Hi, technical colleges keep asking us for a robotic vision training line: circuit boards go round on a pallet conveyor, cameras check them and a six-axis arm sorts them. A class rotates through three camera exercises: one with room light kept out, one guiding the arm, one in the open. We'd build about 30 a year, arm included, because teachers want to open it up and buy spares from us. Sample boards are 160 × 100 mm and 80 g, round samples 40 mm across. The arm must handle 3 kg and take grippers on an ISO 9409-1-31.5-4-M5 flange. After a service it should go back within 0.2 mm at full reach, so nobody reteaches it.

These are upstairs classrooms. The line gets 5 × 2 m of floor, it comes up in a goods lift 2 m deep with a 1 m door, and the lot stays under 550 kg. Boards should travel 700 to 900 mm above the floor. There's one 230 V single-phase socket, 3 kW at most, and air at 6 bar. Teachers want to see the arm from all round, so no cage, but people must be kept safe to ISO 13855, and teaching by hand runs at 250 mm/s or less. The safety course uses the line too, so students should be able to trip a real guard and reset it.

Colleges pay about €70,000, so one line can't cost us more than €45,000 to build, and 30 a year won't pay back expensive moulds. We have the usual machine shop with lathes, mills, saws, welding, sheet metal and printers, plus outside foundries, moulders, extruders, forgers and coaters.

# The design

**What the room and the course ask**

The largest piece that travels must fit 2 × 1 m. The arm's worst load is 3 kg plus a tool of about 1.3 kg, with the cups 269 mm from the wrist centre. People walk up at 1.6 m/s from any side.

**Decisions**

1. **Three cabinets and a separate table.** Each cabinet is 1,400 × 440 mm and gets one camera exercise. Two cabinets of 2,100 mm would not enter the lift. The arm needs a 230 mm foot, and the lanes are only 200 mm apart, so it stands behind them on a 1,760 × 860 mm table.

2. **Bolted 40 × 40 aluminium profile.** Welded steel frames would need jigs, and a teacher would have to drill them to add a fixture. The tabletop is eleven hollow slotted slats, about 57 kg. A 20 mm steel plate would weigh 1.76 × 0.86 × 0.02 × 7,850 = 238 kg and push the line past 550 kg.

3. **Six short lanes in a loop.** Two belts over the full length would tie the cabinets together. Each cabinet has its own pair, 60 mm wide with their tops at 768 mm. A 24 V gear motor gives 2.5 N m at a 50 mm drum, or 100 N of pull. Seven loaded pallets, about 3 kg, need roughly 9 N at a friction of 0.3. Jack screws move the end plates 6 mm either way to tension and track the belt.

4. **Pallets on two round shoes.** The 65 mm shoes run in a 67 mm channel over the conveyor beams and in the turns, so a pallet swings round without a turntable. A driven 110 mm disc helps it across. Between cabinets the roller tops are 70 mm apart and a shoe dips about 0.2 mm with the end plates in mid-travel. Three air stops hold pallets for the cameras.

5. **One dark camera, two open ones.** A booth of steel panels and dark acrylic keeps most room light off the first. Its sides alone would stand open for 180 mm above the deck, where the pallets pass, and room light could strike a board at up to atan(70 / 82) = 40°. On each side a black plate below, cut out for the lanes, and a slit curtain of 2 mm rubber above leave 24 mm for the pallets and 12 mm beside each beam. But for thin strips through the curtain's 1 mm slits, only light flatter than atan(12 / 42) = 16° then strikes a board directly. The second rides on the arm's tool, the third on a stand.

6. **Arm lengths from the pick.** Lifting a board 160 mm off the rear lane puts the wrist centre 771 mm from the shoulder axis. Links of 365 and 410 mm with a 45 mm offset reach 773 mm at J3's limit.

7. **Strain wave reducers with their own crossed roller bearings.** Hollow ones let the harness pass through J1 and J4, so the motors' leads need not hang outside those joints. Holding loads below use estimated link masses, at full reach with the tool down; J4 and J5 have the tool level and square to the forearm.

| Axis | Needs, N m | Motor and stage | Rated / peak, N m |
|---|---|---|---|
| J1 | acceleration only | 400 W, 1.67 × 80 | 118 / 304 |
| J2 | 115 | 400 W, 160 | 122 / 366 |
| J3 | 38 | 200 W, 1.5 × 80 | 54 / 137 |
| J4 | 10 | 100 W, 1.4 × 50 | 16 / 34 |
| J5 | 10 | 100 W, 80 | 15 / 29 |
| J6 | under 1 | 50 W, 80 | 9 / 27 |

   J2: (13.5 × 0.20 + 4.8 × 0.45 + 3.2 × 0.70 + 1.6 × 0.78 + 4.3 × 0.78) × 9.81 = 115 N m. J1 turns about 7 kg m² at full reach, so its peak gives at best 43 rad/s² and 270°/s in 0.11 s. J1's bearing takes 580 N m of tilt against J2's peak of 366.

8. **Sand-cast links, printed covers.** Six A356 castings carry the loads. Die casting needs tools that 30 arms a year cannot repay, and milling hollow links from solid wastes most of the block. The nine covers are PA12 for the same reason.

9. **A firm footing.** Two trestles stand under the arm inside the table, each with two legs, a 3 mm web and two levelling feet 710 mm apart. Diagonal flats brace them along the table. Tilt at J2's peak is estimated at up to 0.8 mrad, still to be tested. Two 8 mm dowels locate the arm, one in a hole and one in a slot, so scatter in their spacing cannot jam it.

10. **Floor scanners as the guard.** Light curtains alone would need 1.6 × 0.41 s = 656 mm to the danger point; at the front there are about 180 mm to the arm's zone. Three laser scanners watch the floor instead. At 2.05 m from the arm's zone it slows to 250 mm/s; at 1.6 m it stops. Three pairs of curtains remain as a second trip that students can break by hand and reset at the end station.

11. **Electrics behind doors.** The middle cabinet holds the switchgear, the outer two the computer and the arm's controller. The mains loads draw 1.1 + 0.1 + 2.4 + 0.5 + 6 = 10.1 A. Conveyors and sensors run on 24 V.

12. **Cables that only twist or bow.** The harness is held on both sides of each joint. The wrist has its own harness, plugged in at the elbow, so it can be changed without cutting. The tool's leads end in a coil that takes up J6's turns.

**Making**

- Profiles, slats and conveyor beams: extruded, sawn, drilled in jigs.
- Panels, decks, doors, brackets: laser cut, bent; most powder coated.
- Conveyor plates: 8 mm aluminium, laser cut, with the axle holes, the guide pins' slots and the drums' bearing seats finished on the mill.
- Links: cast with 2 mm of stock on machined faces, milled, painted.
- Pulleys, hubs, drums, flange: turned, then drilled or milled.
- Pallets: milled acetal.
- Bought: reducers, servos, controller, computer, cameras, scanners, curtains, rollers, belts, gear motors.

**Assembly and service**

1. Build each cabinet from its floor up and the table up to its slats, then join them.
2. Fit the booth's low plates, then the light curtains, the table's two scanners and the stop station. The third scanner is already in the middle cabinet's floor.
3. Build lanes on the bench, lower them in, tension the belts.
4. Hang the booth's rubber curtains and close it; fit screens and cameras.
5. Build the arm from the base outward, thread the tested harnesses, set it on its dowels, add the tool.
6. Hang the doors, master the axes, time the stops, set the scanner fields by them.

The conveyor belts are laced, so they change in place. J1's belt is tensioned through the base's rear window.

**Check against the brief**

- Three camera exercises: not shown yet in the open, or on the arm for one group alone. The lenses must be worked out to take in a 160 mm board from mounts 261 mm above it at the stand and 220 mm in the booth. Darkness is to be tested in the booth, where some low light still enters by the 24 mm left for the pallets and beside the beams, and thin strips through the curtains' slits.
- Boards: met; pallet nests are 161 × 101 mm.
- Round samples: met, with one cup. They fit the tray's 42 mm nests, but four cups would land on a sample's neighbours. So the cup plate has a fifth thread in its middle: a stem from the side away from the ejector moves there, the other three come off, and three 4 mm plugs, bought with each line, shut their outlets. The tray's farthest nest puts the wrist √(667² + 343² + 81²) = 754 mm from the shoulder, within 773; with the tray 120 mm farther out, the arm would reach only 16 of 27.
- 3 kg: to be tested with the tool down, where J2 holds 115 of its 122 N m by estimated masses; missed with the tool held level at full reach. There it asks about 125 N m of J2, over the 122 rated, so that pose is for short moves only. J2 needs a stronger motor of the same width, with a deeper shoulder cover if it is longer: 1.27 × 137 / 122 = 1.43 N m would use its reducer's full 137. That is under a tenth more than 125, so the links must be weighed first. The four cups hold 44 N, so heavy pieces want another gripper.
- Flange: met; four M5 on a 31.5 mm circle, a 20 mm recess and a 5 mm pin hole.
- Refit within 0.2 mm: to be tested on the dowels alone; missed at worst once J1 is mastered again too. The play of both pins alone gives (0.024 + 0.009) / 212 × 773 = 0.12 mm, and mastering an axis again after a motor change adds to it. J1's zero pin stands 87 mm from the axis, so 0.012 mm of play in each of two reamed holes adds up to 0.024 / 87 × 773 = 0.21 mm. The gauge pins need a closer fit, such as a taper, and every axis this sum.
- Floor: met by the line, 4.33 × 1.60 m over the curtains; missed by the running arm, whose zone and stopping field take 1.15 + 2 × 1.6 = 4.35 m of depth. Full speed also needs the outer field clear.
- Lift: met; the table is 1.81 × 0.88 m with its castors trailing and its curtains and scanners off.
- Mass: about 450 kg estimated; to be weighed.
- Board height: met, about 790 mm.
- Supply: met; the line is rated at 3 kW, and the currents above make 2.3 kW. Air at 6 bar.
- No cage: met. But anyone at the booth or stand is inside the stopping field, so the arm waits for them. A question to the buyer: may groups take turns on a floor cleared 4.35 m deep, or shall we price clear screens before the arm and at both its sides, with 1.6 m behind the table still kept clear?
- ISO 13855: to be tested. Stopping times of 0.4 and 0.12 s are assumed, and castors cast narrow shadows in the fields. Where a 50 mm test rod vanishes in one, another scanner must see it.
- Teaching at 250 mm/s: met by the controller's monitored limit.
- A guard to trip and reset: met; a hand in any of the three curtains opens the stop circuit, and the end station's button closes it.
- Opening up and spares: met for opening, as all nine covers unscrew; the spares list is still to be drawn up.
- Cost: not costed; parts and labour must be summed against €45,000. Sawn profile, sand castings and printed covers serve it.
- Weak spots: only J1 has a hard stop. Monitored limits can't catch an axis whose brake is opened by hand, so the others need stops that spare the harness. A swapped brake plug on the base board could drop the arm on someone, so the six plugs have four poles and are each coded at a different two of them. That gives 4 × 3 / 2 = 6 codes, and each plug enters only its own socket. A wire in the wrong plug would do the same harm, and so would J5's and J6's signal plugs if swapped in the elbow, where they are alike and must get codes too. So each brake must still be opened alone at test, and again after any work on these plugs, with the arm propped.

The model below has neither J2's stronger motor nor any screens round the arm, and shows no plugs on the base board or for the cups' outlets. That motor, the gauge pins, the missing stops and codes, the lenses, the cost, the shadows, the booth's light test and the buyer's answer hold up its release.

design.py (build123d, millimetres) builds the pieces and their assembly, and ends with product, the parts list, where each made piece names the folder of its shop programs. Its other words: bodies: what moves as one, the first standing still; joins: how the copies of a body hold; joints: a tree, each at 0 in the pose drawn; stops: copies that meet at the end of a range; couples: gears, screws, belts and cables; cables: drawn only; order: each copy with the way it comes from, and how far; show: about six seconds of the product at work; yearly: how many are made in a year; spec: the ratings, loads, sizes and flows of such a product; drives: what moves each axis; tools: tool points with their payload. Part 1 of 7:

FILE: design.py
"""Robotic vision training line: three cabinets with a pallet conveyor, an inspection booth and a six-axis arm on a slotted table."""

import math
from bisect import bisect
from collections import defaultdict
from functools import cache
from itertools import accumulate
from typing import NamedTuple

from build123d import *


UP = (Align.CENTER, Align.CENTER, Align.MIN)
DOWN = (Align.CENTER, Align.CENTER, Align.MAX)
X, Y, Z = Vector(1, 0, 0), Vector(0, 1, 0), Vector(0, 0, 1)
MIDDLE = [(0, 0)]
FAR = 500  # past any piece that is cut with it
PITCH = {2.5: 0.45, 3: 0.5, 4: 0.7, 5: 0.8, 6: 1, 8: 1.25, 10: 1.5, 22: 1}  # metric coarse, and the fine thread of a push button
CLEAR = {2.5: 2.9, 3: 3.4, 4: 4.5, 5: 5.5, 6: 6.6, 8: 9, 10: 11}  # clearance holes
CORE = {2.5: 2.05, 3: 2.5, 4: 3.3, 5: 4.2, 6: 5, 8: 6.8, 10: 8.5}  # tap drills


def ring(pcd, count, start=0):
    """Spots evenly spaced on a circle."""
    return [(pcd / 2 * math.cos(a), pcd / 2 * math.sin(a)) for a in (math.radians(start + 360 * k / count) for k in range(count))]


def grid(dx, dy, x=0, y=0):
    """The corners of a rectangle about x, y; two spots if one side is 0."""
    return sorted({(x + i * dx / 2, y + j * dy / 2) for i in (-1, 1) for j in (-1, 1)})


def top(z):
    return Plane((0, 0, z), X, Z)


def under(z):
    return Plane((0, 0, z), X, -Z)


def right(y):
    """The face y to the right of the middle, spots as (x, z)."""
    return Plane((0, -y, 0), X, -Y)


def left(y):
    """The face y to the left of the middle, spots as (-x, z)."""
    return Plane((0, y, 0), -X, Y)


def front(x):
    """The face at x that looks along +x, spots as (y, z)."""
    return Plane((x, 0, 0), Y, X)


def back(x):
    """The face at x that looks along -x, spots as (-y, z)."""
    return Plane((x, 0, 0), -Y, -X)


class Holes(NamedTuple):
    """Round cuts into a face. how: drill, tap, ream, spot (flat bottom), mill, bore (H7) or laser. above: how far the metal stands over the face. lead: the chamfer at its mouth."""
    what: str
    how: str
    face: Plane
    spots: list
    d: float
    depth: float
    above: float = 0
    through: bool = False
    lead: float = 0


def clear(what, face, spots, thread, depth, how="drill"):
    return Holes(what, how, face, spots, CLEAR[thread], depth, through=True)


# ================================================================ sizes

# ---- arm: axes. In each link x is forward, y to the arm's left and z up.
SHOULDER_Z = 345  # J2 above the foot
UPPER_ARM = 365  # J2 to J3
ELBOW_RISE = 45  # J4's axis above J3
FOREARM = 410  # J3 to the wrist centre
FLANGE_X = 82  # wrist centre to the tool face
POSE = {"J1": 14, "J2": -1, "J3": 41, "J4": 0, "J5": 50, "J6": 0}  # J3 is 0 with the forearm square to the upper arm
LIMITS = {"J1": (-160, 160), "J2": (-120, 120), "J3": (-71, 70), "J4": (-160, 160), "J5": (-120, 120), "J6": (-360, 360)}  # J1 has a hard stop, the others the controller's monitored limits
SPEEDS = {"J1": 270, "J2": 180, "J3": 270, "J4": 324, "J5": 324, "J6": 324}  # degrees a second; J2's reducer takes 4800 rpm at most
FIT, HUB_PLAY = 0.03, 0.2  # a spigot is so much under its bore; what only has to pass through one
LEAD = 0.5  # lead-in at the mouth of each seat and pilot, and on each spigot
SLIP = 0.015  # a shaft is so much under a bearing's ring that floats on it
KEY_PLAY = 0.015  # keyway JS9, for a drive that reverses
RING_PRESS, SHAFT_PRESS = 0.018, 0.01  # a bearing's seat in aluminium is so much under its ring, and its shaft (k5) so much over
DRAFT = 1.5
SLOPE = math.tan(math.radians(DRAFT))
STOCK = 2  # left on a casting for machining
BLEND = 5  # where a boss or box meets a casting's skin; other inside corners get R2 on the pattern and are drawn sharp
COVER_WALL = 2.5
COVER_SEAT = 4  # plastic under a cover screw's head
TAPPING_PILOT = 4.2


class Reducer(NamedTuple):
    """A closed strain wave unit with its own crossed roller bearing and seals. It seats on z = 0, the output looks up, the input down."""
    name: str
    ratio: int
    rated: float
    peak: float
    efficiency: float
    od: float
    flange: float
    pcd: float
    count: int
    screw: float
    body: float
    depth: float
    out_z: float
    in_z: float
    bore: float
    shaft: float
    out_d: float
    out_pcd: float
    out_count: int
    out_screw: float
    in_d: float
    in_pcd: float
    in_screw: float
    grams: tuple


SW32 = Reducer("hollow unit 32", 160, 137, 372, 0.6, 147, 11, 132, 12, 5, 115, 32.5, 25, 39.5, 36, 44, 97, 72, 12, 5, 54, 45, 4, (3060, 900, 400))
BASE32 = SW32._replace(ratio=80, rated=118, peak=304, efficiency=0.7)  # its bearing takes 580 N m of tilt; J2's peak gives it 366
SW25 = Reducer("hollow unit 25", 80, 63, 137, 0.7, 115, 9, 102, 12, 4, 90, 27.5, 21, 33.5, 29, 35, 76, 57, 12, 4, 42, 35.5, 3, (1428, 420, 200))
SW17 = Reducer("hollow unit 17", 50, 16, 34, 0.7, 84, 7, 74, 12, 3, 64, 28.5, 20, 35.5, 19, 24, 54, 40, 12, 3, 32, 25.5, 3, (680, 200, 120))
FLAT17 = Reducer("flat unit 17", 80, 15, 29, 0.7, 70, 5, 62, 8, 3, 52, 9, 19, 13, 12, 15, 42, 29, 4, 4, 24, 18, 2.5, (316, 130, 24))
INPUT_SCREWS, INPUT_THREAD = 6, 6
OUTPUT_PROUD = 3  # the output stands so far over the reducer's body
PILOT = 2  # a link reaches so far over the output
ZERO_PIN = 5  # a gauge pin through two links masters J1, J2 and J3 (a pin of 4, J5); J4 is mastered by a level on its machined cheek, J6 by the flange's pin hole
PIN = (5, 14)  # ISO 2338


class Servo(NamedTuple):
    """An AC servo motor with brake and absolute encoder. Its face lies on z = 0, the shaft points up."""
    watts: int
    torque: float
    frame: float
    length: float
    pilot: float
    pcd: float
    count: int
    screw: float
    shaft: float
    reach: float
    key: float
    grams: tuple


SERVO_400 = Servo(400, 1.27, 60, 110, 50, 70, 4, 5, 14, 30, 5, (850, 300, 380, 90))
SERVO_200 = Servo(200, 0.64, 60, 98, 50, 70, 4, 5, 14, 30, 5, (560, 210, 380, 90))
SERVO_100 = Servo(100, 0.32, 40, 87, 30, 46, 2, 4, 8, 25, 2, (330, 90, 170, 40))
SERVO_50 = Servo(50, 0.16, 40, 75, 30, 46, 2, 4, 8, 25, 2, (220, 60, 170, 40))
SERVO_FLANGE = 6
SERVO_PILOT = 2.5
SERVO_SHOULDER = (3, 3.5)  # of the shaft: so much thicker, and so far from the motor's face; a coupling's hub is pushed home against it
SERVO_BRAKE = 24
SERVO_ENCODER = 18
SERVO_FLAT = (4, -8, 17)  # the encoder's flat for both sockets: so far under the frame's side; from, to across it


class Plug(NamedTuple):
    """A keyed, latching connector. Power and signals never share one: the four power contacts stand 5 apart in a shell of their own."""
    shell: tuple  # of the motor's socket: long, wide, high
    housing: tuple  # of the angle plug on it
    across: float  # its place on the encoder's flat
    in_line: tuple  # the straight plug of the wrist's harness: high, wide, how far it goes in
    beside: float  # its sockets' place across the bracket in the elbow
    poles: str


PLUGS = {"power": Plug((11, 10, 6), (17, 14, 12), 0, (9, 9, 8), 7.2, "4 poles at 5 mm pitch, 250 V 9 A"),
         "signal": Plug((10, 6, 5), (14, 9, 10), 12, (6, 9, 8), -7.2, "8 poles at 2 mm pitch, 30 V 1 A")}
PLUG_OUTLET, PLUG_GRIP = (12, 0, 6.5), 10  # where an angle plug's lead leaves; a straight plug stands so far out of its socket
PLUG_LATCH, PLUG_PLAY = 0.4, 0.06
LINE_SOCKET = (1, 9, 12)  # for a straight plug: its wall; its length before and behind its flange


class Tooth(NamedTuple):
    """An HTD belt's tooth form, and the pulleys that go with it."""
    pitch: float
    width: float
    land: float  # from the pitch line in to the pulley's rim
    back: float
    groove: float
    deep: float
    pulley: float  # length of the pulley on the reducer
    plane: float  # the belt's middle over the motor's face
    motor_teeth: int


HTD5 = Tooth(5, 9, 0.57, 1.17, 3.2, 2.2, 13, 24, 24)
HTD3 = Tooth(3, 6, 0.38, 0.84, 2.1, 1.3, 9, 18, 30)
PULLEY_PILOT = 2  # the pulley reaches over the input shaft


class Stage(NamedTuple):
    """A belt from a motor to a reducer's input."""
    tooth: Tooth
    teeth: int
    belt: int

    @property
    def radii(self):
        return [n * self.tooth.pitch / (2 * math.pi) for n in (self.teeth, self.tooth.motor_teeth)]

    @property
    def centres(self):
        r1, r2 = self.radii
        free = self.belt * self.tooth.pitch - math.pi * (r1 + r2)
        return (free + math.sqrt(free ** 2 - 8 * (r1 - r2) ** 2)) / 4

    @property
    def ratio(self):
        return self.teeth / self.tooth.motor_teeth


J1_STAGE, J3_STAGE, J4_STAGE, J5_STAGE = Stage(HTD5, 40, 65), Stage(HTD5, 36, 85), Stage(HTD3, 42, 90), Stage(HTD3, 30, 105)

# ---- arm: harness
LARGE_LEAD, SMALL_LEAD, CAMERA_LEAD, VALVE_LEAD, EARTH_LEAD, AIR_TUBE = 7.5, 6.5, 5, 4.5, 3.5, 4
STRAND_R, HARNESS_D, HARNESS_BEND = 7.5, 23, 31  # eight strands lie round J3's lead
TAIL_LEAD = 4.5  # a motor's lead parts into two of these, for power and for signals; the wrist's harness is four of them
TIES = {"Harness tie": HARNESS_D, "Elbow tie": 11, "Tool tie": 10, "Lead tie": 2 * TAIL_LEAD}  # what each grips
TIE_LOOP, TIE_BASE, TIE_SEAT = 10, 5, 2.5  # from its screw to its loop; under the cables; under the screw's head


class Fixing(NamedTuple):
    """Where a cable tie or an earth lug is screwed on, and the way in which it points."""
    face: Plane
    spot: tuple
    turn: float

    @property
    def place(self):
        return self.face.location * Pos(*self.spot) * Rot(0, 0, self.turn)

    def hole(self, what, depth=6):
        return Holes(what, "tap", self.face, [self.spot], 4, depth)


# ---- arm: base
FOOT, FOOT_T, FOOT_BOLTS = 230, 14, 194
BASE_W, BASE_R, BASE_H, BASE_WALL = 208, 72, 182, 7
BASE_TAIL, BASE_TAIL_W, BASE_TAIL_H = 163, 136, 166  # the connector box behind
BASE_BOSS_D, BASE_BOSS_Z = 150, 166
FOOT_DOWELS, DOWEL = grid(0, 212), (8, 20)  # they put a refitted arm back on its taught points
DOWEL_DEPTH, DOWEL_TRAVEL = 9, 1  # the foot takes one in a hole, the other in a slot that points at that hole and is so much longer than wide
BASE_WINDOW = (92, 100, 80)  # wide, high, its middle above the foot
J1_MOTOR = (-J1_STAGE.centres, 0)
J1_MOTOR_Z = 114
BASE_TIE = Fixing(under(J1_MOTOR_Z), (-40, -45), 0)
BASE_LOOP = (70, 20)  # from that tie the harness lies loose round the base: so far from the axis, down to this height
MOTOR_PLATE_T = 6
J1_PLATE_SCREWS = grid(44, 88, *J1_MOTOR)
CONNECTOR_PLATE = (120, 128, 5)
CONNECTOR_PLATE_SCREWS = grid(106, 114, 0, BASE_WINDOW[2])
ADAPTER, ADAPTER_T = 250, 15
ADAPTER_SCREWS = grid(90, 200) + grid(210, 120)  # over the table's slots
ADAPTER_SEAT = 6
# J1's hard stop: a steel block, let into the base behind the axis, carries a buffer on each side. The turret's lug meets them at 162 degrees; the block and its pocket hold 30 kN.
STOP_X, STOP_FOOT, STOP_POST = -85.5, (19, 62, 10), (14, 19)  # its middle; the foot long, wide, thick; the post thick, high
STOP_SCREWS, STOP_SINK = grid(0, 46), 6.5
J1_BUFFER, BUFFER_Z, BUFFER_STUD = (16, 10), 10, 6  # across, long; its axis over the base
J1_LUG = (77, 16)  # from the axis, thick
J1_ZERO = (-70, -52)
BASE_HOLES = [
    Holes("stop block screws", "tap", top(BASE_H - STOP_FOOT[2]), [(STOP_X, v) for u, v in STOP_SCREWS], 6, 10),
    Holes("reducer seat", "mill", top(BASE_H), MIDDLE, BASE32.body, BASE_H - BASE_BOSS_Z, through=True, lead=LEAD),
    Holes("reducer screws", "tap", top(BASE_H), ring(BASE32.pcd, BASE32.count), BASE32.screw, 10),
    Holes("zero pin", "ream", top(BASE_H), [J1_ZERO], ZERO_PIN, 4),
    Holes("dowel", "ream", under(0), FOOT_DOWELS[:1], DOWEL[0], DOWEL_DEPTH, lead=LEAD),
    Holes("bolt seats", "spot", top(FOOT_T), grid(FOOT_BOLTS, FOOT_BOLTS), 22, 2),
    clear("foot bolts", under(0), grid(FOOT_BOLTS, FOOT_BOLTS), 10, FOOT_T),
    Holes("motor plate seats", "spot", under(J1_MOTOR_Z + MOTOR_PLATE_T), J1_PLATE_SCREWS, 18, 0, above=2),
    Holes("motor plate screws", "tap", under(J1_MOTOR_Z + MOTOR_PLATE_T), J1_PLATE_SCREWS, 5, 12),
    Holes("connector plate screws", "tap", back(-BASE_TAIL), CONNECTOR_PLATE_SCREWS, 4, 8)]
ADAPTER_HOLES = [
    Holes("foot bolts", "tap", top(ADAPTER_T), grid(FOOT_BOLTS, FOOT_BOLTS), 10, ADAPTER_T, through=True),
    Holes("dowels", "ream", top(ADAPTER_T), FOOT_DOWELS, DOWEL[0], ADAPTER_T, through=True),
    clear("table screws", top(ADAPTER_T), ADAPTER_SCREWS, 6, ADAPTER_T),
    Holes("counterbores", "spot", top(ADAPTER_T), ADAPTER_SCREWS, 11.5, ADAPTER_T - ADAPTER_SEAT)]

# ---- arm: turret. Rows are (along the link, half width, half depth, fullness).
SHOULDER_R = 80
TURRET_ROWS = [(176, 112, 112, 2.2), (200, 117, 112, 2.4), (230, 127, 106, 3), (275, 139, 92, 4.2), (SHOULDER_Z - 12, 143, SHOULDER_R + 1, 5), (SHOULDER_Z + SHOULDER_R, 143, SHOULDER_R, 5)]
TURRET_Z = BASE_H + 2
TURRET_GAP, TURRET_SIDE = 67, 84  # inner and outer face of each cheek
TURRET_FLOOR, TURRET_FALL = 231, 12  # between the cheeks, and how steeply it falls away
TURRET_PAD = (88, 100, 222)  # flat for the cable cap: long, wide, height
TURRET_STEP = 222  # the covers begin here
TURRET_SKIRT = (204, 203)  # hollow underneath: across, up to
J1_OUT = BASE_H + BASE32.out_z
J1_WEB, J1_TURN = 9, 15  # under the output's screws; the first one's angle
J1_SCREWS = ring(BASE32.out_pcd, BASE32.out_count, J1_TURN)
J2_BORE, J2_CABLE_BORE = 104, 124
J2_HUB_D, J2_HUB_T, J2_HUB_PCD, J2_HUB_SCREWS, J2_HUB_WEB = 128, 8, 115, 12, 13
J2_HUB_DOWEL = ring(J2_HUB_PCD, 1, 180 / J2_HUB_SCREWS)
J2_ZERO = (-62, -34)
J2_OUT = 65  # the output's face, and half the barrel's width
TURRET_CABLE, TURRET_CABLE_D = (0, 247), 30
TURRET_EARTH = Fixing(left(TURRET_SIDE), (-66, 256), -8)
TURRET_COVER_SCREWS = [*grid(152, 0, 0, 240), *grid(134, 0, 0, SHOULDER_Z + 25), (0, SHOULDER_Z + 72)]
CAP_SCREWS = grid(44, 0, 0, -38)
CAP_H = 41
J1_LINER = (34, 30, 88, J1_WEB - 2)  # outside, bore, length, length of its seat
LINER_COLLAR = (2.5, 2)  # wider a side, thick
PRESS = 0.06  # acetal liner in aluminium
BARB = (0.3, 3, 0.1)  # keeps a liner in when it creeps: high, ramp, play behind the seat
TURRET_HOLES = [
    Holes("room for the reducer", "mill", under(J1_OUT - PILOT), MIDDLE, BASE32.body + 7, 0, above=2),
    Holes("pilot for the output", "bore", under(J1_OUT - PILOT), MIDDLE, BASE32.out_d, PILOT, lead=LEAD),
    Holes("room for the input shaft", "mill", under(J1_OUT), MIDDLE, BASE32.shaft + 3, 2),
    Holes("liner seat", "bore", under(J1_OUT + 2), MIDDLE, J1_LINER[0], J1_LINER[3], through=True),
    clear("output screws", under(J1_OUT), J1_SCREWS, BASE32.out_screw, J1_WEB),
    Holes("zero pin", "ream", under(TURRET_SKIRT[1]), [(J1_ZERO[0], -J1_ZERO[1])], ZERO_PIN, 16, through=True),
    Holes("well for the liner", "mill", top(TURRET_PAD[2]), MIDDLE, 54, TURRET_PAD[2] - J1_OUT - J1_WEB),
    Holes("counterbores", "spot", top(TURRET_PAD[2]), J1_SCREWS, 10, TURRET_PAD[2] - J1_OUT - J1_WEB),
    Holes("cable cap screws", "tap", top(TURRET_PAD[2]), CAP_SCREWS, 4, 8),
    Holes("hub seat", "mill", right(TURRET_SIDE), [(0, SHOULDER_Z)], J2_BORE, TURRET_SIDE - TURRET_GAP, through=True, lead=LEAD),
    Holes("hub screws", "tap", right(TURRET_SIDE), [(u, v + SHOULDER_Z) for u, v in ring(J2_HUB_PCD, J2_HUB_SCREWS)], 5, 10),
    Holes("hub dowel", "ream", right(TURRET_SIDE), [(u, v + SHOULDER_Z) for u, v in J2_HUB_DOWEL], 5, 7),
    Holes("way for motor and cables", "mill", left(TURRET_SIDE), [(0, SHOULDER_Z)], J2_CABLE_BORE, TURRET_SIDE - TURRET_GAP, through=True, lead=2),
    Holes("cable way", "mill", left(TURRET_SIDE), [TURRET_CABLE], TURRET_CABLE_D, TURRET_SIDE - TURRET_GAP + 4, through=True, lead=LEAD),
    Holes("zero pin", "ream", left(TURRET_SIDE), [(J2_ZERO[0], J2_ZERO[1] + SHOULDER_Z)], ZERO_PIN, TURRET_SIDE - TURRET_GAP, through=True),
    TURRET_EARTH.hole("earth screw"),
    *(Holes("cover screws", "tap", side(TURRET_SIDE), TURRET_COVER_SCREWS, 4, 8) for side in (right, left))]

# ---- arm: upper arm, from J2 along z
ELBOW_R = 73
UPPER_ROWS = [(40, 58, 61, 3.5), (90, 58, 60, 3.5), (135, 59, 59, 3.5), (157, 68, 60, 3.6), (177, 96, 61, 4), (198, 127, 63, 4.6), (224, 137, 66, 5), (UPPER_ARM - 12, 138, ELBOW_R - 1, 5), (UPPER_ARM + ELBOW_R, 138, ELBOW_R, 5)]
UPPER_WALL = 6
UPPER_GAP, UPPER_WEB, UPPER_SIDE = 62, 73, 93  # a cheek's inner face, the floor of its hollow, the cover's seat
CROTCH = 268
SCOOP = ((20, CROTCH), (62, 154))  # room for the folded forearm, as (x, z)
J2_SEAT = J2_OUT - SW32.out_z
J2_RING = 14  # wall behind the reducer's flange
J2_WEB = (17, 25)  # the wall that carries the motor, in y
BARREL_MOUTH = J2_CABLE_BORE - 2 * STOCK  # as cast
BARREL_TIE, UPPER_TIE, UPPER_EARTH = Fixing(left(J2_WEB[1]), (-47, -TIE_LOOP), 90), Fixing(left(UPPER_WEB), (0, 285), 90), Fixing(left(UPPER_WEB), (32, 320), -90)
J3_OUT = 58
J3_ZERO = (0, 42)
J3_SEAT = J3_OUT + SW25.out_z - SW25.flange
J3_MOTOR_X = -13
J3_MOTOR = (J3_MOTOR_X, UPPER_ARM - math.sqrt(J3_STAGE.centres ** 2 - J3_MOTOR_X ** 2))
J3_PLATE_SCREWS = [(-38, 272), (30, 272), (34, 222)]
UPPER_COVER_SCREWS = [(0, 187), *grid(116, 0, 0, 308), (0, UPPER_ARM + 65)]
UPPER_BOSS_D, UPPER_BOSS_Y = 15, UPPER_WEB - 1  # the bosses for those screws: across, and where they begin
J3_CABLE_D = 70
UPPER_HOLES = [
    Holes("room for the reducer's flange", "mill", right(J2_OUT), MIDDLE, SW32.od + 2, J2_OUT - J2_SEAT),
    Holes("J2 reducer seat", "mill", right(J2_SEAT), MIDDLE, SW32.body, J2_RING, through=True, lead=LEAD),
    Holes("J2 reducer screws", "tap", right(J2_SEAT), ring(SW32.pcd, SW32.count), SW32.screw, 10),
    Holes("way for motor and cables", "mill", left(J2_OUT), MIDDLE, J2_CABLE_BORE, 8, through=True, lead=2),
    Holes("J2 zero pin", "ream", left(J2_OUT), [J2_ZERO], ZERO_PIN, 5),
    Holes("motor seat", "mill", left(J2_WEB[1]), MIDDLE, BARREL_MOUTH, 0, above=2),
    Holes("motor pilot", "bore", left(J2_WEB[1]), MIDDLE, SERVO_400.pilot, J2_WEB[1] - J2_WEB[0], through=True, lead=LEAD),
    BARREL_TIE.hole("tie screw", J2_WEB[1] - J2_WEB[0])._replace(through=True), UPPER_TIE.hole("tie screw", 7), UPPER_EARTH.hole("earth screw"),
    Holes("motor screws", "tap", left(J2_WEB[1]), ring(SERVO_400.pcd, 4, 45), SERVO_400.screw, J2_WEB[1] - J2_WEB[0], through=True),
    Holes("room for the J3 flange", "mill", right(UPPER_SIDE), [(0, UPPER_ARM)], SW25.od + 2, UPPER_SIDE - J3_SEAT),
    Holes("J3 reducer seat", "bore", right(J3_SEAT), [(0, UPPER_ARM)], SW25.body, J3_SEAT - UPPER_GAP, through=True, lead=LEAD),
    Holes("J3 reducer screws", "tap", right(J3_SEAT), [(u, v + UPPER_ARM) for u, v in ring(SW25.pcd, SW25.count)], SW25.screw, J3_SEAT - UPPER_GAP, through=True),
    Holes("motor plate screws", "tap", right(UPPER_SIDE), J3_PLATE_SCREWS, 5, 10),
    Holes("cable way", "mill", left(UPPER_WEB), [(0, UPPER_ARM)], J3_CABLE_D, UPPER_WEB - UPPER_GAP, through=True, lead=2),
    Holes("J3 zero pin", "ream", left(UPPER_WEB), [(J3_ZERO[0], J3_ZERO[1] + UPPER_ARM)], ZERO_PIN, UPPER_WEB - UPPER_GAP, through=True),
    *(Holes("cover screws", "tap", side(UPPER_SIDE), UPPER_COVER_SCREWS, 4, 8) for side in (right, left))]

# ---- arm: elbow, from J3 along x. Rows are (x, bottom, top, half width, fullness).
ELBOW_ROWS = [(-88, -22, 113, 56, 3.4), (0, -39, 130, 58, 3.6), (50, -26, 149, 58, 3.9), (100, -10, 153, 58, 4), (165, -7, 153, 57, 4), (227, -6, 150, 54, 3.6)]
ELBOW_TAIL = 42  # depth of the rounded tail
ELBOW_WALL = 6
ELBOW_FRONT, ELBOW_LID = 217, 96
ELBOW_BOSS_R, ELBOW_BOSS_Y = 48, 60
J3_WEB = 10
J4_OUT = 220
J4_SEAT = J4_OUT - SW17.out_z
J4_RING = 13
ELBOW_OPENING = (-32, 177, 68)  # from, to, wide
J4_MOTOR_Z = ELBOW_RISE + J4_STAGE.centres
J4_MOTOR_X = J4_SEAT - SW17.in_z - (HTD3.pulley / 2 - PULLEY_PILOT) - HTD3.plane
BRACKET_T = 4
J4_SHIM = 1  # under the motor's bracket; 0.5 to 1.5 is chosen to tension the belt
J4_BRACKET_SCREWS = grid(0, 82, 119, 0)
ELBOW_COVER_SCREWS = [*grid(0, 82, 30, 0), *grid(0, 80, 195, 0), (-54, 0)]
ENTRY, ENTRY_Z, ENTRY_WINDOW = (62, 28, 14), 124, (34, 18)  # the split block on the cover's front that grips the tool's cables: wide, high, deep; their plugs pass its window
ENTRY_SCREWS, ELBOW_OUTLETS = grid(50, 0), grid(16, 0)
ENTRY_SEAT, ENTRY_BOSS = 4, (11, 15)  # under its screws' heads; their bosses in the cover: across, deep
TUBE_OUTLET, TUBE_SEAT = (-12, 14), (117, 124)  # in the cover's top, as (x, y); the wall under the tube's fitting
ELBOW_TIE, ELBOW_EARTH = Fixing(top(-12), (50, 0), 0), Fixing(top(ELBOW_LID), (48, 44), -90)
ELBOW_TIE_HOLE = Holes("tie screw", "tap", under(-28), [ELBOW_TIE.spot], 4, 16, through=True)
PLUG_BRACKET_AT, PLUG_BRACKET_T, PLUG_BRACKET_LEG = (46, -16), 3, (32, 44)  # the wrist's harness plugs in at a leg that hangs into the elbow: wide, long
PLUG_BRACKET_SCREWS, PLUG_BRACKET_TIE = grid(20, 0, 1, -42), Fixing(top(PLUG_BRACKET_T), (-42, 0), 180)
PLUG_ROWS = {"J5": 20, "J6": 34.5}  # down the leg
ELBOW_HOLES = [
    Holes("pilot for the output", "bore", right(ELBOW_BOSS_Y), MIDDLE, SW25.out_d, ELBOW_BOSS_Y - J3_OUT, lead=LEAD),
    Holes("room for the input shaft", "mill", right(J3_OUT), MIDDLE, SW25.shaft + 3, J3_WEB + 2, through=True),
    clear("output screws", right(J3_OUT), ring(SW25.out_pcd, SW25.out_count), SW25.out_screw, J3_WEB + 2),
    Holes("cable way", "mill", left(ELBOW_BOSS_Y), MIDDLE, J3_CABLE_D, 16, through=True, lead=2),
    Holes("zero pin", "ream", left(ELBOW_BOSS_Y), [J3_ZERO], ZERO_PIN, 10, through=True),
    ELBOW_EARTH.hole("earth screw"),
    Holes("seats for the screw heads", "spot", left(J3_WEB - J3_OUT), ring(SW25.out_pcd, SW25.out_count), 9, 0, above=2),
    Holes("room for the reducer's flange", "mill", front(ELBOW_FRONT), [(0, ELBOW_RISE)], SW17.od + 2, ELBOW_FRONT - J4_SEAT),
    Holes("reducer seat", "bore", front(J4_SEAT), [(0, ELBOW_RISE)], SW17.body, J4_RING, through=True, lead=LEAD),
    Holes("reducer screws", "tap", front(J4_SEAT), [(u, v + ELBOW_RISE) for u, v in ring(SW17.pcd, SW17.count)], SW17.screw, 7),
    Holes("bracket screws", "tap", top(ELBOW_LID), J4_BRACKET_SCREWS + PLUG_BRACKET_SCREWS, 4, 7),
    Holes("cover screws", "tap", top(ELBOW_LID), ELBOW_COVER_SCREWS, 4, 7)]

# ---- arm: forearm, about the wrist centre
WRIST_R = 47
FORE_ROWS = [(-198, 46, 46, 2), (-183, 48, 48, 2.2), (-168, 58, 50, 2.8), (-150, 73, 51, 3.8), (-128, 80, 51, 4.5), (-70, 80, 50, 5), (-10, 80, WRIST_R + 0.5, 5), (WRIST_R, 80, WRIST_R, 5)]
FORE_ROOM = [(-180, 30, 30, 2.2), (-165, 38, 39, 3), (-145, 40, 44, 4), (-104, 40, 44, 4.5), (-91, 39, 39, 4.5), (-79, 38, 29, 4.5)]
FORE_BEVEL = 34  # from this height the crotch falls back, for the wrist motor to pass
J4_FACE = J4_OUT - FOREARM
FORE_ROOT = J4_FACE - PILOT
FORE_GAP, FORE_SIDE, FORE_STEP, FORE_CROTCH = 39, 48, -158, -73
J4_WEB = 8
J4_LINER = (18, 15.5, 78, J4_WEB - 2)
J5_OUT = 31
J5_SEAT = J5_OUT + FLAT17.out_z - FLAT17.flange
J5_MOTOR = (-J5_STAGE.centres, 0)
FORE_WINDOW, FORE_CABLE_D = 47, 40  # for the motor; beside it, for a finger on its plugs and for the wrist's leads
FORE_TIES, FORE_EARTH = {"J5": Fixing(left(FORE_SIDE), (100, -32), 0), "J6": Fixing(left(FORE_SIDE), (100, 32), 0)}, Fixing(left(FORE_SIDE), (48, -20), 0)
WRIST_LOOP = 28  # J6's leads lie loose round the sleeve for three quarters of a turn: its radius
J5_ZERO = (-34, 12)
J5_PLATE_SCREWS = grid(0, 62, *J5_MOTOR)
FORE_COVER_SCREWS = [*grid(0, 70, -149, 0), *grid(0, 76, -58, 0), (41, 0)]
FORE_VENTS, FORE_VENT = grid(0, 14, -78, 0), (38, 4)
SLEEVE_D, SLEEVE_FLANGE, SLEEVE_PCD, SLEEVE_BORE = 44, (61, 4), 53, 22
WRIST_BEARING, BEARING_FLOAT = (30, 42, 7), 0.5  # 6806: pressed in the wrist, it floats on the sleeve, for the reducer alone locates J5
FORE_HOLES = [
    Holes("pilot for the output", "bore", back(FORE_ROOT), MIDDLE, SW17.out_d, PILOT, lead=LEAD),
    Holes("room for the input shaft", "mill", back(J4_FACE), MIDDLE, SW17.shaft + 3, 2),
    Holes("liner seat", "ream", back(J4_FACE + 2), MIDDLE, J4_LINER[0], J4_WEB, through=True),
    clear("output screws", back(J4_FACE), ring(SW17.out_pcd, SW17.out_count), SW17.out_screw, J4_WEB + 2),
    Holes("way for the driver", "spot", front(FORE_CROTCH), MIDDLE, 50, 12, through=True),
    Holes("seat for the liner", "spot", front(J4_FACE + J4_WEB), MIDDLE, 24, 0, above=2),
    Holes("seats for the screw heads", "spot", front(J4_FACE + J4_WEB), ring(SW17.out_pcd, SW17.out_count), 8, 0, above=2),
    Holes("room for the reducer's flange", "mill", right(FORE_SIDE), MIDDLE, FLAT17.od + 2, FORE_SIDE - J5_SEAT),
    Holes("reducer seat", "bore", right(J5_SEAT), MIDDLE, FLAT17.body, J5_SEAT - FORE_GAP, through=True, lead=LEAD),
    Holes("reducer screws", "tap", right(J5_SEAT), ring(FLAT17.pcd, FLAT17.count), FLAT17.screw, J5_SEAT - FORE_GAP, through=True),
    Holes("motor plate screws", "tap", right(FORE_SIDE), J5_PLATE_SCREWS, 4, 14, through=True),
    Holes("sleeve seat", "bore", left(FORE_SIDE), MIDDLE, SLEEVE_D, FORE_SIDE - FORE_GAP, through=True, lead=LEAD),
    Holes("cable way", "mill", left(FORE_SIDE), [(FORE_WINDOW / 2 - J5_MOTOR[0], 0)], FORE_CABLE_D, 14, through=True),
    Holes("zero pin", "ream", left(FORE_SIDE), [J5_ZERO], 4, FORE_SIDE - FORE_GAP, through=True),
    Holes("tie screws", "tap", left(FORE_SIDE), [tie.spot for tie in FORE_TIES.values()], 4, 7), FORE_EARTH.hole("earth screw"),
    Holes("sleeve screws", "tap", left(FORE_SIDE), ring(SLEEVE_PCD, 4), 3, FORE_SIDE - FORE_GAP, through=True),
    Holes("cover screws", "tap", right(FORE_SIDE), FORE_COVER_SCREWS, 3, 5.5),
    Holes("cover screws", "tap", left(FORE_SIDE), [(-u, v) for u, v in FORE_COVER_SCREWS], 3, 5.5)]

# ---- arm: wrist and flange
WRIST_ROWS = [(-62, 31, 28, 3.5), (-30, 34, 31, 3.5), (0, 35, 35, 3.2), (30, 36.5, 36.5, 2.4), (57, 37, 37, 2)]
WRIST_TAIL, WRIST_NOSE, WRIST_CAP = -32, 50, 4
WRIST_BOSS_R, WRIST_BOSS_Y = 30, 37
WRIST_ROOM = (50, 48, 8.5)  # wide, high, corner
J5_WEB = 5
J6_WEB = (18, 24)
WRIST_GROOVE = 28.5  # on the left the room reaches so far, for the motor's plugs and the grip of its leads
WRIST_GRIP, GRIP_SQUEEZE = (10, 32, 8, 4), 0.6  # a rubber comb between motor and casting. Its seat: wide, long, deep, middle over the axis; its notches are so much under the leads
J6_OUT = WRIST_NOSE + FLAT17.out_z
WRIST_COVER_SCREWS = [(-29, -14), (29, 14)]
WRIST_HOLES = [
    Holes("room for the reducer", "mill", right(WRIST_BOSS_Y), MIDDLE, FLAT17.body + 2, WRIST_BOSS_Y - J5_OUT - PILOT),
    Holes("pilot for the output", "bore", right(J5_OUT + PILOT), MIDDLE, FLAT17.out_d, PILOT, lead=LEAD),
    Holes("room for the input shaft", "drill", right(J5_OUT), MIDDLE, FLAT17.shaft + 2, J5_WEB + 1, through=True),
    clear("output screws", right(J5_OUT), ring(FLAT17.out_pcd, FLAT17.out_count, 45), FLAT17.out_screw, J5_WEB + 1),
    Holes("bearing shoulder", "mill", left(WRIST_BOSS_Y), MIDDLE, WRIST_BEARING[1] - 3, 14),
    Holes("bearing seat", "bore", left(WRIST_BOSS_Y), MIDDLE, WRIST_BEARING[1] - RING_PRESS, WRIST_BEARING[2], lead=LEAD),
    Holes("zero pin", "ream", left(WRIST_BOSS_Y), [J5_ZERO], 4, 7),
    Holes("seats for the screw heads", "spot", left(J5_WEB - J5_OUT), ring(FLAT17.out_pcd, FLAT17.out_count, 45), 8, 0, above=1),
    Holes("reducer seat", "bore", front(WRIST_NOSE), MIDDLE, FLAT17.body, 10, lead=LEAD),
    Holes("room for the hub", "mill", front(WRIST_NOSE - 10), MIDDLE, SERVO_50.pilot + 2, WRIST_NOSE - 10 - J6_WEB[1]),
    Holes("reducer screws", "tap", front(WRIST_NOSE), ring(FLAT17.pcd, FLAT17.count), FLAT17.screw, 7),
    Holes("motor pilot", "bore", back(J6_WEB[0]), MIDDLE, SERVO_50.pilot, J6_WEB[1] - J6_WEB[0], through=True, lead=LEAD),
    Holes("way for the tap", "spot", front(WRIST_NOSE - 10), ring(SERVO_50.pcd, 2, 135), 5, 12),
    Holes("motor screws", "tap", front(WRIST_NOSE - 22), ring(SERVO_50.pcd, 2, 135), SERVO_50.screw, WRIST_NOSE - 22 - J6_WEB[0], through=True),
    Holes("cover screws", "tap", back(WRIST_TAIL), WRIST_COVER_SCREWS, 3, 6)]
TOOL_FLANGE_T = FLANGE_X - J6_OUT
ISO_PCD, ISO_D, ISO_RECESS, ISO_PIN = 31.5, 40, (20, 6), (5, 7)  # ISO 9409-1-31.5-4-M5
FLANGE_SEAT = 7
FLANGE_HOLES = [
    Holes("tool screws", "tap", top(TOOL_FLANGE_T), ring(ISO_PCD, 4, 45), 5, 8),
    Holes("pin hole", "ream", top(TOOL_FLANGE_T), ring(ISO_PCD, 1), *ISO_PIN),
    clear("output screws", top(TOOL_FLANGE_T), ring(FLAT17.out_pcd, 4)[1:], FLAT17.out_screw, TOOL_FLANGE_T),
    Holes("counterbores", "spot", top(TOOL_FLANGE_T), ring(FLAT17.out_pcd, 4)[1:], 7.5, TOOL_FLANGE_T - FLANGE_SEAT)]
TENON_PLAY = 0.02


class Oldham(NamedTuple):
    """Joins a motor to a reducer's input, and lets them run up to 0.2 out of line: a slotted flange, an acetal disc with a tenon on each face, and a slotted hub. z = 0 is the input's end."""
    unit: Reducer
    servo: Servo
    flange: tuple  # across, thick, under the screws' heads
    disc: tuple  # across, thick
    hub: tuple  # across, long
    bore: float  # of flange and disc
    slot: tuple  # wide, deep
    set_screw: tuple  # thread, length
    gap: float  # on each side of the disc

    @property
    def disc_z(self):
        return self.flange[1] + self.gap

    @property
    def hub_z(self):
        return self.disc_z + self.disc[1] + self.gap

    @property
    def tenon(self):
        return self.slot[0] - TENON_PLAY, self.slot[1]

    @property
    def screws(self):
        """Where the heads are sunk, the slot takes the place of two."""
        spots = ring(self.unit.in_pcd, INPUT_SCREWS, 0 if self.flange[2] < self.flange[1] else 30)
        return [(u, v) for u, v in spots if abs(v) > self.slot[0]]

    def flange_profile(self):
        r, recess, high = self.flange[0] / 2, self.unit.in_d / 2, self.flange[1]
        return [(recess + 0.3, -PULLEY_PILOT), (r, -PULLEY_PILOT), (r, high), (self.bore / 2, high), (self.bore / 2, 0), (recess, 0), (recess, 0.3 - PULLEY_PILOT)]

    def flange_holes(self):
        _, high, seat = self.flange
        return [clear("input screws", top(high), self.screws, self.unit.in_screw, high), *[Holes("counterbores", "spot", top(high), self.screws, 2 * self.unit.in_screw, high - seat)] * (seat < high)]

    def disc_profile(self):
        low, high = self.disc_z - self.tenon[1], self.disc_z + self.disc[1] + self.tenon[1]
        return [(self.bore / 2, low), (self.disc[0] / 2, low), (self.disc[0] / 2, high), (self.bore / 2, high)]

    def hub_profile(self):
        r, bore, far = self.hub[0] / 2, (self.servo.shaft + FIT) / 2, self.hub_z + self.hub[1]
        return [(bore, self.hub_z), (r, self.hub_z), (r, far), (bore + LEAD, far), (bore, far - LEAD)]

    def hub_hole(self):
        """The set screw bears on the key."""
        z = self.hub_z + self.hub[1] / 2
        return Holes("set screw", "tap", front(self.hub[0] / 2), [(0, z)], self.set_screw[0], (self.hub[0] - self.servo.shaft) / 2 + 1, through=True)


J2_OLDHAM = Oldham(SW32, SERVO_400, (58, 6, 6), (36, 3), (32, 11.5), 20, (6, 4), (4, 6), 0.75)  # reducer, casting and motor may stray 1.1 either way: the disc keeps 0.4 of float, and each tenon 1.4 in its slot
J6_OLDHAM = Oldham(FLAT17, SERVO_50, (27, 5.5, 3), (24, 2), (22, 7), 10.5, (4, 2.5), (3, 6), 0.5)


def pulley_profile(stage, unit):
    """Half section as (radius, z); z = 0 bears on the input shaft's end."""
    rim, far = stage.radii[0] - stage.tooth.land, stage.tooth.pulley - PULLEY_PILOT
    return [(unit.in_d / 2, -PULLEY_PILOT), (rim, -PULLEY_PILOT), (rim, far), (unit.bore / 2, far), (unit.bore / 2, 0), (unit.in_d / 2, 0)]


def liner_profile(d, bore, length, seat):
    """Before the seat is cut in behind the barb."""
    r, barb, (wider, thick) = (d - HUB_PLAY) / 2, d / 2 + BARB[0], LINER_COLLAR
    edge = -seat - BARB[2] - 0.5
    return [(bore / 2, -length), (r - 0.5, -length), (r, 1 - length), (r, edge - BARB[1]), (barb, edge), (barb, 0), (d / 2 + wider, 0), (d / 2 + wider, thick), (bore / 2 + 1, thick), (bore / 2, thick - 1)]


def liner_seat(d, bore, length, seat):
    """Diameter, from, to."""
    return d + PRESS, -seat - BARB[2], 0


J2_HUB_L = TURRET_SIDE - J2_OUT
J2_HUB_PROFILE = [(SW32.out_d / 2, LEAD - PILOT), (SW32.out_d / 2 + LEAD, -PILOT), (J2_BORE / 2 - 1, -PILOT), ((J2_BORE - HUB_PLAY) / 2, 1 - PILOT), ((J2_BORE - HUB_PLAY) / 2, J2_HUB_L), (J2_HUB_D / 2, J2_HUB_L), (J2_HUB_D / 2, J2_HUB_L + J2_HUB_T),
                  (44, J2_HUB_L + J2_HUB_T), (44, J2_HUB_WEB), (24, J2_HUB_WEB), (24, 0), (SW32.out_d / 2, 0)]
J2_HUB_HOLES = [clear("output screws", top(J2_HUB_WEB), ring(SW32.out_pcd, SW32.out_count), SW32.out_screw, J2_HUB_WEB),
                clear("cheek screws", top(J2_HUB_L + J2_HUB_T), ring(J2_HUB_PCD, J2_HUB_SCREWS), 5, J2_HUB_T),
                Holes("dowel", "ream", top(J2_HUB_L + J2_HUB_T), J2_HUB_DOWEL, 5, J2_HUB_T, through=True)]
SLEEVE_STEP, SLEEVE_R = WRIST_BOSS_Y - FORE_SIDE, (WRIST_BEARING[0] - SLIP) / 2
SLEEVE_PROFILE = [(SLEEVE_BORE / 2, SLEEVE_STEP - WRIST_BEARING[2]), (SLEEVE_R - 0.5, SLEEVE_STEP - WRIST_BEARING[2]), (SLEEVE_R, SLEEVE_STEP - WRIST_BEARING[2] + 0.5), (SLEEVE_R, SLEEVE_STEP + BEARING_FLOAT),
                  (16.5, SLEEVE_STEP + BEARING_FLOAT), (16.5, SLEEVE_STEP + 1.5), ((SLEEVE_D - FIT) / 2, SLEEVE_STEP + 2.5), ((SLEEVE_D - FIT) / 2, 0), (SLEEVE_FLANGE[0] / 2, 0), (SLEEVE_FLANGE[0] / 2, SLEEVE_FLANGE[1]),
                  (SLEEVE_BORE / 2 + 1, SLEEVE_FLANGE[1]), (SLEEVE_BORE / 2, SLEEVE_FLANGE[1] - 1)]
SLEEVE_HOLES = [clear("screws", top(SLEEVE_FLANGE[1]), ring(SLEEVE_PCD, 4), 3, SLEEVE_FLANGE[1]), Holes("jacking threads", "tap", top(SLEEVE_FLANGE[1]), ring(SLEEVE_PCD, 2, 45), 3, SLEEVE_FLANGE[1], through=True)]
FLANGE_PROFILE = [(FLAT17.out_d / 2, LEAD - PILOT), (FLAT17.out_d / 2 + LEAD, -PILOT), (24, -PILOT), (24, TOOL_FLANGE_T - 6), (ISO_D / 2, TOOL_FLANGE_T - 6), (ISO_D / 2, TOOL_FLANGE_T - 0.5), (ISO_D / 2 - 0.5, TOOL_FLANGE_T), (ISO_RECESS[0] / 2 + 0.3, TOOL_FLANGE_T), (ISO_RECESS[0] / 2, TOOL_FLANGE_T - 0.3),
                  (ISO_RECESS[0] / 2, TOOL_FLANGE_T - ISO_RECESS[1]), (8, TOOL_FLANGE_T - ISO_RECESS[1]), (8, 0), (FLAT17.out_d / 2, 0)]

# ---- tool: z runs from the flange toward the work, x forward
TOOL_PLATE = (-28, 64, 112, 8)  # from x, to x, wide, thick
COLUMN_L = 112
TOOL_COLUMNS = grid(0, 72, -12, 0)
CUP_PLATE = (84, 180, 5)
CUPS = grid(64, 134, -12, 0)
CUP_L = 62
ANGLE = (36, 28, 30, 4)  # camera angle: wide, foot, leg, thick
ANGLE_FOOT_SCREWS, ANGLE_LEG_SCREWS = grid(0, 20, -17, 0), grid(20, 0, 0, 20)
TOOL_CAMERA_X = 68  # face of the angle's leg
TOOL_EJECTOR_Y = 62
TOOL_TIE = Fixing(under(0), (52, -26), -90)
CENTRING_R, CENTRING_BORE = ISO_RECESS[0] / 2, 14  # pressed into the plate, it centres the tool in the flange's recess
CENTRING_PROFILE = [(CENTRING_BORE / 2, -4), (CENTRING_R - FIT / 2 - LEAD, -4), (CENTRING_R - FIT / 2, LEAD - 4), (CENTRING_R - FIT / 2, 1), (CENTRING_R + FIT / 2, 2), (CENTRING_R + FIT / 2, TOOL_PLATE[3]),
                    (CENTRING_R + 1, TOOL_PLATE[3]), (CENTRING_R + 1, TOOL_PLATE[3] + 2), (CENTRING_BORE / 2, TOOL_PLATE[3] + 2)]

# ---- profile 40 x 40, slot 8
P = 40
SLOT, LIP = 8.2, 4.3
CHAMBER = ((20, 7.5), (9, 12))  # width at depth
PROFILE_CORE, CORE_TAP = CORE[8], 20  # screw port, tapped M8 at the ends
KEY_HOLE = 7  # for the key that tightens a screw behind the slot
CAP_T = 3

# ---- cabinets: x along the line from its left end, y from the front, z from the floor
CABINET_L, CABINET_D, CABINETS = 1400, 440, 3
CASTOR_H, DECK_Z = 80, 680
POST_L = DECK_Z - CASTOR_H
MID_POST_X = 650
LONG_RAIL, CROSS_RAIL, MID_POST = CABINET_L - 2 * P, CABINET_D - 2 * P, POST_L - 2 * P
LOW_Z, HIGH_Z = CASTOR_H + P / 2, DECK_Z - P / 2  # the rails' middles

WIDE_BAY, DOOR_BAY = MID_POST_X - 1.5 * P, CABINET_L - MID_POST_X - 1.5 * P
IN_SLOT, PANEL_RIM = 11.5, 7.8  # a panel reaches so far into the slots, and its rim fills them
PANEL_T, FLOOR_T, DECK_T = 1, 1.5, 2
FASCIA_H = 45
FASCIA_BUTTON, FASCIA_PORTS = (55, 0), grid(26, 0, -50, 0)
FAN_AT, FAN_D, FAN_SCREWS = (100, -120), 114, 105  # in the outer cabinets' backs, clear of the table
FLOOR_FAN, FLOOR_FAN_AT = (120, 46), (473, 105)  # square, high. The table hides the middle cabinet's back, so its fan stands on its floor, under the power supply
FILTER_DRAWER = (114, 10)  # wide, thick: it pulls out toward the doors
VENTS, VENT = [(12 * k, 222) for k in range(-20, 21)], (5, 50)  # the air leaves over the control plate's roof
GROMMET_AT, GROMMET_D, GROMMET_LIP = (-220, -215), 50, 3
GLAND_AT, GLAND_D, GLAND_FLATS = (-295, -215), 50, 58  # split: it closes on the pendant's cable, the arm's cable or the mains cord once the plug has passed its hole and its nut
DECK_GROMMETS, TABLE_GROMMET, BOOTH_GROMMET = grid(300, 0) + grid(1080, 0), (0, 200), (0, 160)
UNIT_SCREWS = grid(260, 200, 315, 0)  # under the computer and the arm's controller
DECK_RIM = 30
DECK_SCREWS = grid(1000, 0, 0, P / 2)
DOOR_GAP, DOOR_RIM = 2, 12
DOOR_W, DOOR_H = (DOOR_BAY - 3 * DOOR_GAP) / 2, MID_POST - 2 * DOOR_GAP
HINGE_Z = 175  # above and below the door's middle
HINGE_H, HINGE_LEAF, HINGE_T, HINGE_KNUCKLE, HINGE_OUT = 50, 31, 4, 12, 7
HINGE_HOLE = P / 2 + DOOR_GAP / 2
HINGE_PITCH = 28
DOOR_SWING = 170
LOCK_X = 60  # from the meeting edge
LOCK_PLATE = (32, 85, 6)
LOCK_D, LOCK_L, LOCK_SCREWS = 19, DOOR_RIM + 1, grid(0, 60)
CAM = (20, 4)  # wide, thick
BOLT_X, BOLT_D, BOLT_THROW, BOLT_BITE = 45, 7, 15, 10  # inside the left leaf, into the bottom rail's slot
BOLT_STUDS = grid(0, 26, 20, 0)  # as (up from the leaf's edge, sideways)
JOINER = (76, 58, 4)
JOINER_Z = 470
JOINER_SCREWS = grid(P, 30)
CORNER = (38, 28, 4)  # corner bracket: leg, wide, thick

# ---- earthing, cable rings and the clamp of the monitor's cord
STUD_D, STUD_L = 4, 8  # self-clinching, flush with the sheet's outer face
CLINCH = (5.4, 0.9, 7.9, 2)  # self-clinching nut M4: shank and body, each across and high
LUG = (8, 18, 1.5)  # across, from the stud to the wire, thick with its teeth
EARTH_STUDS = {  # where a sheet has its stud, and the way in which the lug points
    "Wide panel": (0, -150, -90), "Low panel": (0, -120, -90), "Fascia": (-130, 0, 180), "Rear panel": (-200, -150, 180), "Vent panel": (-130, -225, 180), "End panel": (0, -150, -90),
    "Floor": (-200, -100, 0), "Middle floor": (-200, -100, 0), "Deck": (-140, 150, 180),
    "Door": (70 - DOOR_W / 2, 60, 180), "Lock door": (70 - DOOR_W / 2, -60, 180), "Table end panel": (0, -150, -90), "Table rear panel": (0, -150, -90), "Control plate": (-300, 340, 180)}
EARTH_BAR, EARTH_BAR_Z = (14, 136, 12), 260
EARTH_WAYS = [way * y for way in (-1, 1) for y in range(20, 70, 10)]
RING, RING_Z, RING_TAB = (176, 200, 12, 3), 472, 104  # high, deep, wide, thick; its middle; its screw below that
MONITOR_CORD, CORD_SQUEEZE = 7, 0.7
CORD_CLAMP_Z, CORD_ABOVE = 590, 16  # the clamp's screw, and the cord above it

# ---- conveyor: one lane in a cabinet; y across it from its middle
LANE_Y = 120
LANE_PITCH = CABINET_D - 2 * LANE_Y
BELT_Z, BELT_W, BELT_T = 768, 60, 1.5
TAKE_UP = 12  # jack screws slide each end plate half of this either way: 0.8 % more or less belt, and a skew that tracks it
END_GAP = TAKE_UP / 2 + 1  # from the cabinet's end to the plates
ROLLER_D, ROLLER_X, AXLE_D = 50, END_GAP + 28, 12
CROWN, CROWN_LAND = 0.3, 24  # drum and rollers fall away so much to each side of a straight middle, which centres the belt
ROLLER_Z = BELT_Z - BELT_T - ROLLER_D / 2
BEAM_W, BEAM_H, BEAM_X, BEAM_WALL = 70, 48, 150, 8
BEAM_Z = BELT_Z - BELT_T - BEAM_H
BEAM_LIP = (1.5, 5.5)
GUIDE_Z = BELT_Z - BELT_T + BEAM_LIP[1]
SIDE_T = 8  # all side plates
LANE_SCREW_Z = 736
END_PLATE_L, END_PLATE_Z = 262, 706
END_SCREWS = (165, 205)
END_VENTS = (65, 90, 115, 140)
END_PINS, PIN_PLAY = [(165, 725), (245, LANE_SCREW_Z)], 0.04  # two pins in the beam carry each end plate in milled slots, and keep its roller's height within 0.15 while it is taken up
LANE_FOOT_SCREWS = 30  # apart
JACK, JACK_SCREW = (12, 34, 10), 30  # the block: long, high, deep; its screw's length
JACK_X = END_PLATE_L + TAKE_UP / 2 + 2 + JACK[0] / 2
JACK_FIXINGS = grid(0, 18)
GUIDE_SCREWS = (40, 200)
DRIVE_X, DRIVE_PLATE_L, DRIVE_SCREW_PITCH = 940, 300, 120
SNUB_X, SNUB_Z = ROLLER_D + BELT_T, ROLLER_Z - ROLLER_D - BELT_T
DRUM_Z = 630
DRIVE_KEEL = (180, 592)  # the plate below the deck: wide, down to
NIP_GUARD_X, NIP_GUARD_T, NIP_GAP = 135, 10, 3  # a bar shuts each mouth between the drive plates, to so much from the deck and from the returning belt
NIP_GUARD_Z = (DECK_Z + NIP_GAP, ROLLER_Z - ROLLER_D / 2 - BELT_T - NIP_GAP)
NIP_SCREWS = (695, 706)  # heights
DRUM_BEARING = (10, 26, 8)  # 6000: pressed on the drum, it floats in the plate
GEAR_MOTOR, GEAR_HEAD = (60, 104, 10, 36), 38  # frame, long, shaft, reach
GEAR_MOTOR_SCREWS = ring(70, 4, 45)
STATIONS = {(0, "front"): 1055, (1, "rear"): 840, (2, "front"): 752}  # along its lane, each stop holds a pallet under the booth's camera, before the arm, under the stand's camera
STOP_SCREW_Z, STOP_SCREW_PITCH, STOP_STROKE, STOP_PIN = 742, 20, 10, 14
SENSOR_BEFORE = 32  # under the lug of the pallet that the stop holds; when that lug has passed, the pin rises into the rebate and catches the next pallet
LANE_HALF = BEAM_W / 2 + SIDE_T
LANE_BRACKET = (60, LANE_Y - LANE_HALF - 8, 78, 4)  # wide, foot, leg, thick
TURN_X = 160  # centre of the turn from the line's end
SHOE_D, SHOE_H, SHOE_PITCH, SHOE_LEAD = 65, 13, 122, 1  # the chamfer rides up onto the next belt or the disc
GUIDE_T, GUIDE_L, GUIDE_W = 6, 225, 320  # guide and island stay 3 under a pallet
GUIDE_R, ISLAND_R = LANE_PITCH / 2 + SHOE_D / 2 + 1, LANE_PITCH / 2 - SHOE_D / 2 - 1
DISC_X, DISC_D, DISC_T = 108, 110, 8
BRIDGE = (200, 100, 64, 5, 26)  # under the turn: long, wide, high, thick, foot
BRIDGE_X = 172
BRIDGE_SHIM = 2  # under each foot; 0 to 4, in steps of 0.25, is chosen to bring disc and island to the belts' height
BRIDGE_Z = DECK_Z + BRIDGE_SHIM + BRIDGE[2]
BRIDGE_SCREWS = grid(BRIDGE[0] + 28, 0)
ISLAND_TAIL, ISLAND_HEEL = 85, (12, 80, 96)  # from the turn's centre: its end; its heel from, to, wide
ISLAND_SCREWS = grid(0, 56, 46, 0)
DISC_MOTOR_SCREWS = ring(31, 2, 90)
PALLET, NEST_DEPTH = (190, 130, 9), 1.5
REBATE, STOP_LUG = (38, 5), 40  # under each side: from the middle, deep; what it leaves at the leading corner for the stop's pin
BOARD = (160, 100, 1.6)
PALLET_Z = BELT_Z + SHOE_H
FRONT_PALLETS, REAR_PALLETS = (350, 2480, 3510), (600, 1430, 2090, 3760)

# ---- booth
BOOTH_X, BOOTH_W, BOOTH_H = 745, 370, 540
BOOTH_TOP = DECK_Z + BOOTH_H
BOOTH_SILL = 200  # middle of the rail over the lanes
BOOTH_BAY = BOOTH_W - 2 * P
BOOTH_SHEET = 2  # the low plates, the rubber curtains and the strips that clamp them
BOOTH_PLATE_SCREWS = grid(CABINET_D - P, 0, 0, 730)
BOOTH_CURTAIN = (CROSS_RAIL - 4, PALLET_Z + 21)  # wide, down to 4 over the tallest board
BOOTH_CURTAIN_SCREWS = [(-150, 0), (0, 0), (150, 0)]
BOOTH_FRONT = (BOOTH_BAY - 2, BOOTH_H - P - 2, 5)
BOOTH_FRONT_SCREWS = grid(BOOTH_BAY - 18, 410) + grid(BOOTH_BAY - 18, 0)
TOUCH_PANEL, TOUCH_Z, TOUCH_CUTOUT = (257, 155, 8), 1040, (220, 126)
TOUCH_SCREWS = grid(240, 100)
TOUCH_STEP = (16, 1)  # the bezel's sunk inner frame: from the edge, deep
MONITOR, MONITOR_AT = (570, 276, 20), (455, 170, 1085)
MONITOR_BACK = 22
VESA = grid(100, 100)
MONITOR_BRACKET_T = 4
PENDANT, PENDANT_TILT, PENDANT_AT = (310, 150, 40), 52, (950, 205, 1322)
HOLDER = (142, 100, 270)  # wide, from y, to y
TOWER_D, TOWER_AT, TOWER_TIERS = 62, (1160, 375), ((1330, 1357), (1357, 1384), (1384, 1414))
CAMERA = (29, 42)  # square, long
LENS = (30, 42)
RING_LIGHT = (112, 56, 20)
CAMERA_ROD, CAMERA_Z = 215, 1010  # the lens mount
CAMERA_ARM, CAMERA_X = 70, 950
CLAMP = (-18, 80, 30)  # from x, to x, high
CLAMP_CAMERA = 62  # the camera's axis beside the rod's, for the ring light to pass it
ROD_D = 16

# ---- light curtains
CURTAIN_ARM, SHORT_ARM, FLAT_BAR = 280, 130, (30, 10)
ARM_ROOT, ARM_ROOT_PITCH = 52, 32  # two screws in the profile's slot keep an arm from turning
ARM_ANGLES = {"Curtain arm": (48, 90, 132), "Short arm": (117,)}  # from the arm to the slot: a pair of holes for each
CURTAIN_ROD_THREAD = 8
CURTAIN_ROD = 520
CURTAIN = (50, 350)
CURTAIN_OFFSET = 44
CURTAIN_FLUTE, CURTAIN_PLUG = (9, 3, 1.5), (15, 36)  # along each side of a bar: before its middle, wide, deep; the M12 plug under it
CURTAIN_CLAMPS = (70, 325)  # above the bar's lower end
CURTAIN_Z = 858  # the lower end of every bar

# ---- scanners, and the station with stop, reset and mode key
SCANNER, SCANNER_Z = (100, 95, 80), 190  # wide, deep, high; the middle of the brackets at the table's rear corners
CORNER_SCAN_Z = 65  # all three hang head down and look under the cabinets, each into the shadows that the castors cast for the others
SCANNER_OUT = 55  # its axis stands so far beyond both walls of its corner, and it looks along both
SCANNER_SCREWS = grid(0, 108)
FRONT_SCANNER_AT, FRONT_SCAN_Z = (200, -115), 55  # the third hangs through the middle cabinet's floor, and looks out under the front rail
FLOOR_UNIT_SCREWS, FLOOR_FLANGE = grid(140, 80), (156, 120, 3)  # of that scanner and of the fan beside it
SLOW_SPEED = 250  # mm/s, safely monitored: for teaching, and whenever someone is near
STOP_STATION, STATION_BUTTONS = (160, P, 45), 50  # long, high, deep; stop, reset and key so far apart
STOP_STATION_SCREWS = grid(STOP_STATION[0] + 20, 0)
BUTTON_STEM = (22, 10)  # M22 x 1, long

# ---- camera stand on the right cabinet
STAND_X, STAND_H = 3445, 425
STAND_FOOT = (110, 70, 8)
STAND_FOOT_SCREWS, STAND_FOOT_SINK = grid(84, 44), 4.5
STAND_BRACE = (110, CROSS_RAIL - 12, 6)  # under the deck, from rim to rim
HEAD_R, HEAD_T = 78, 6
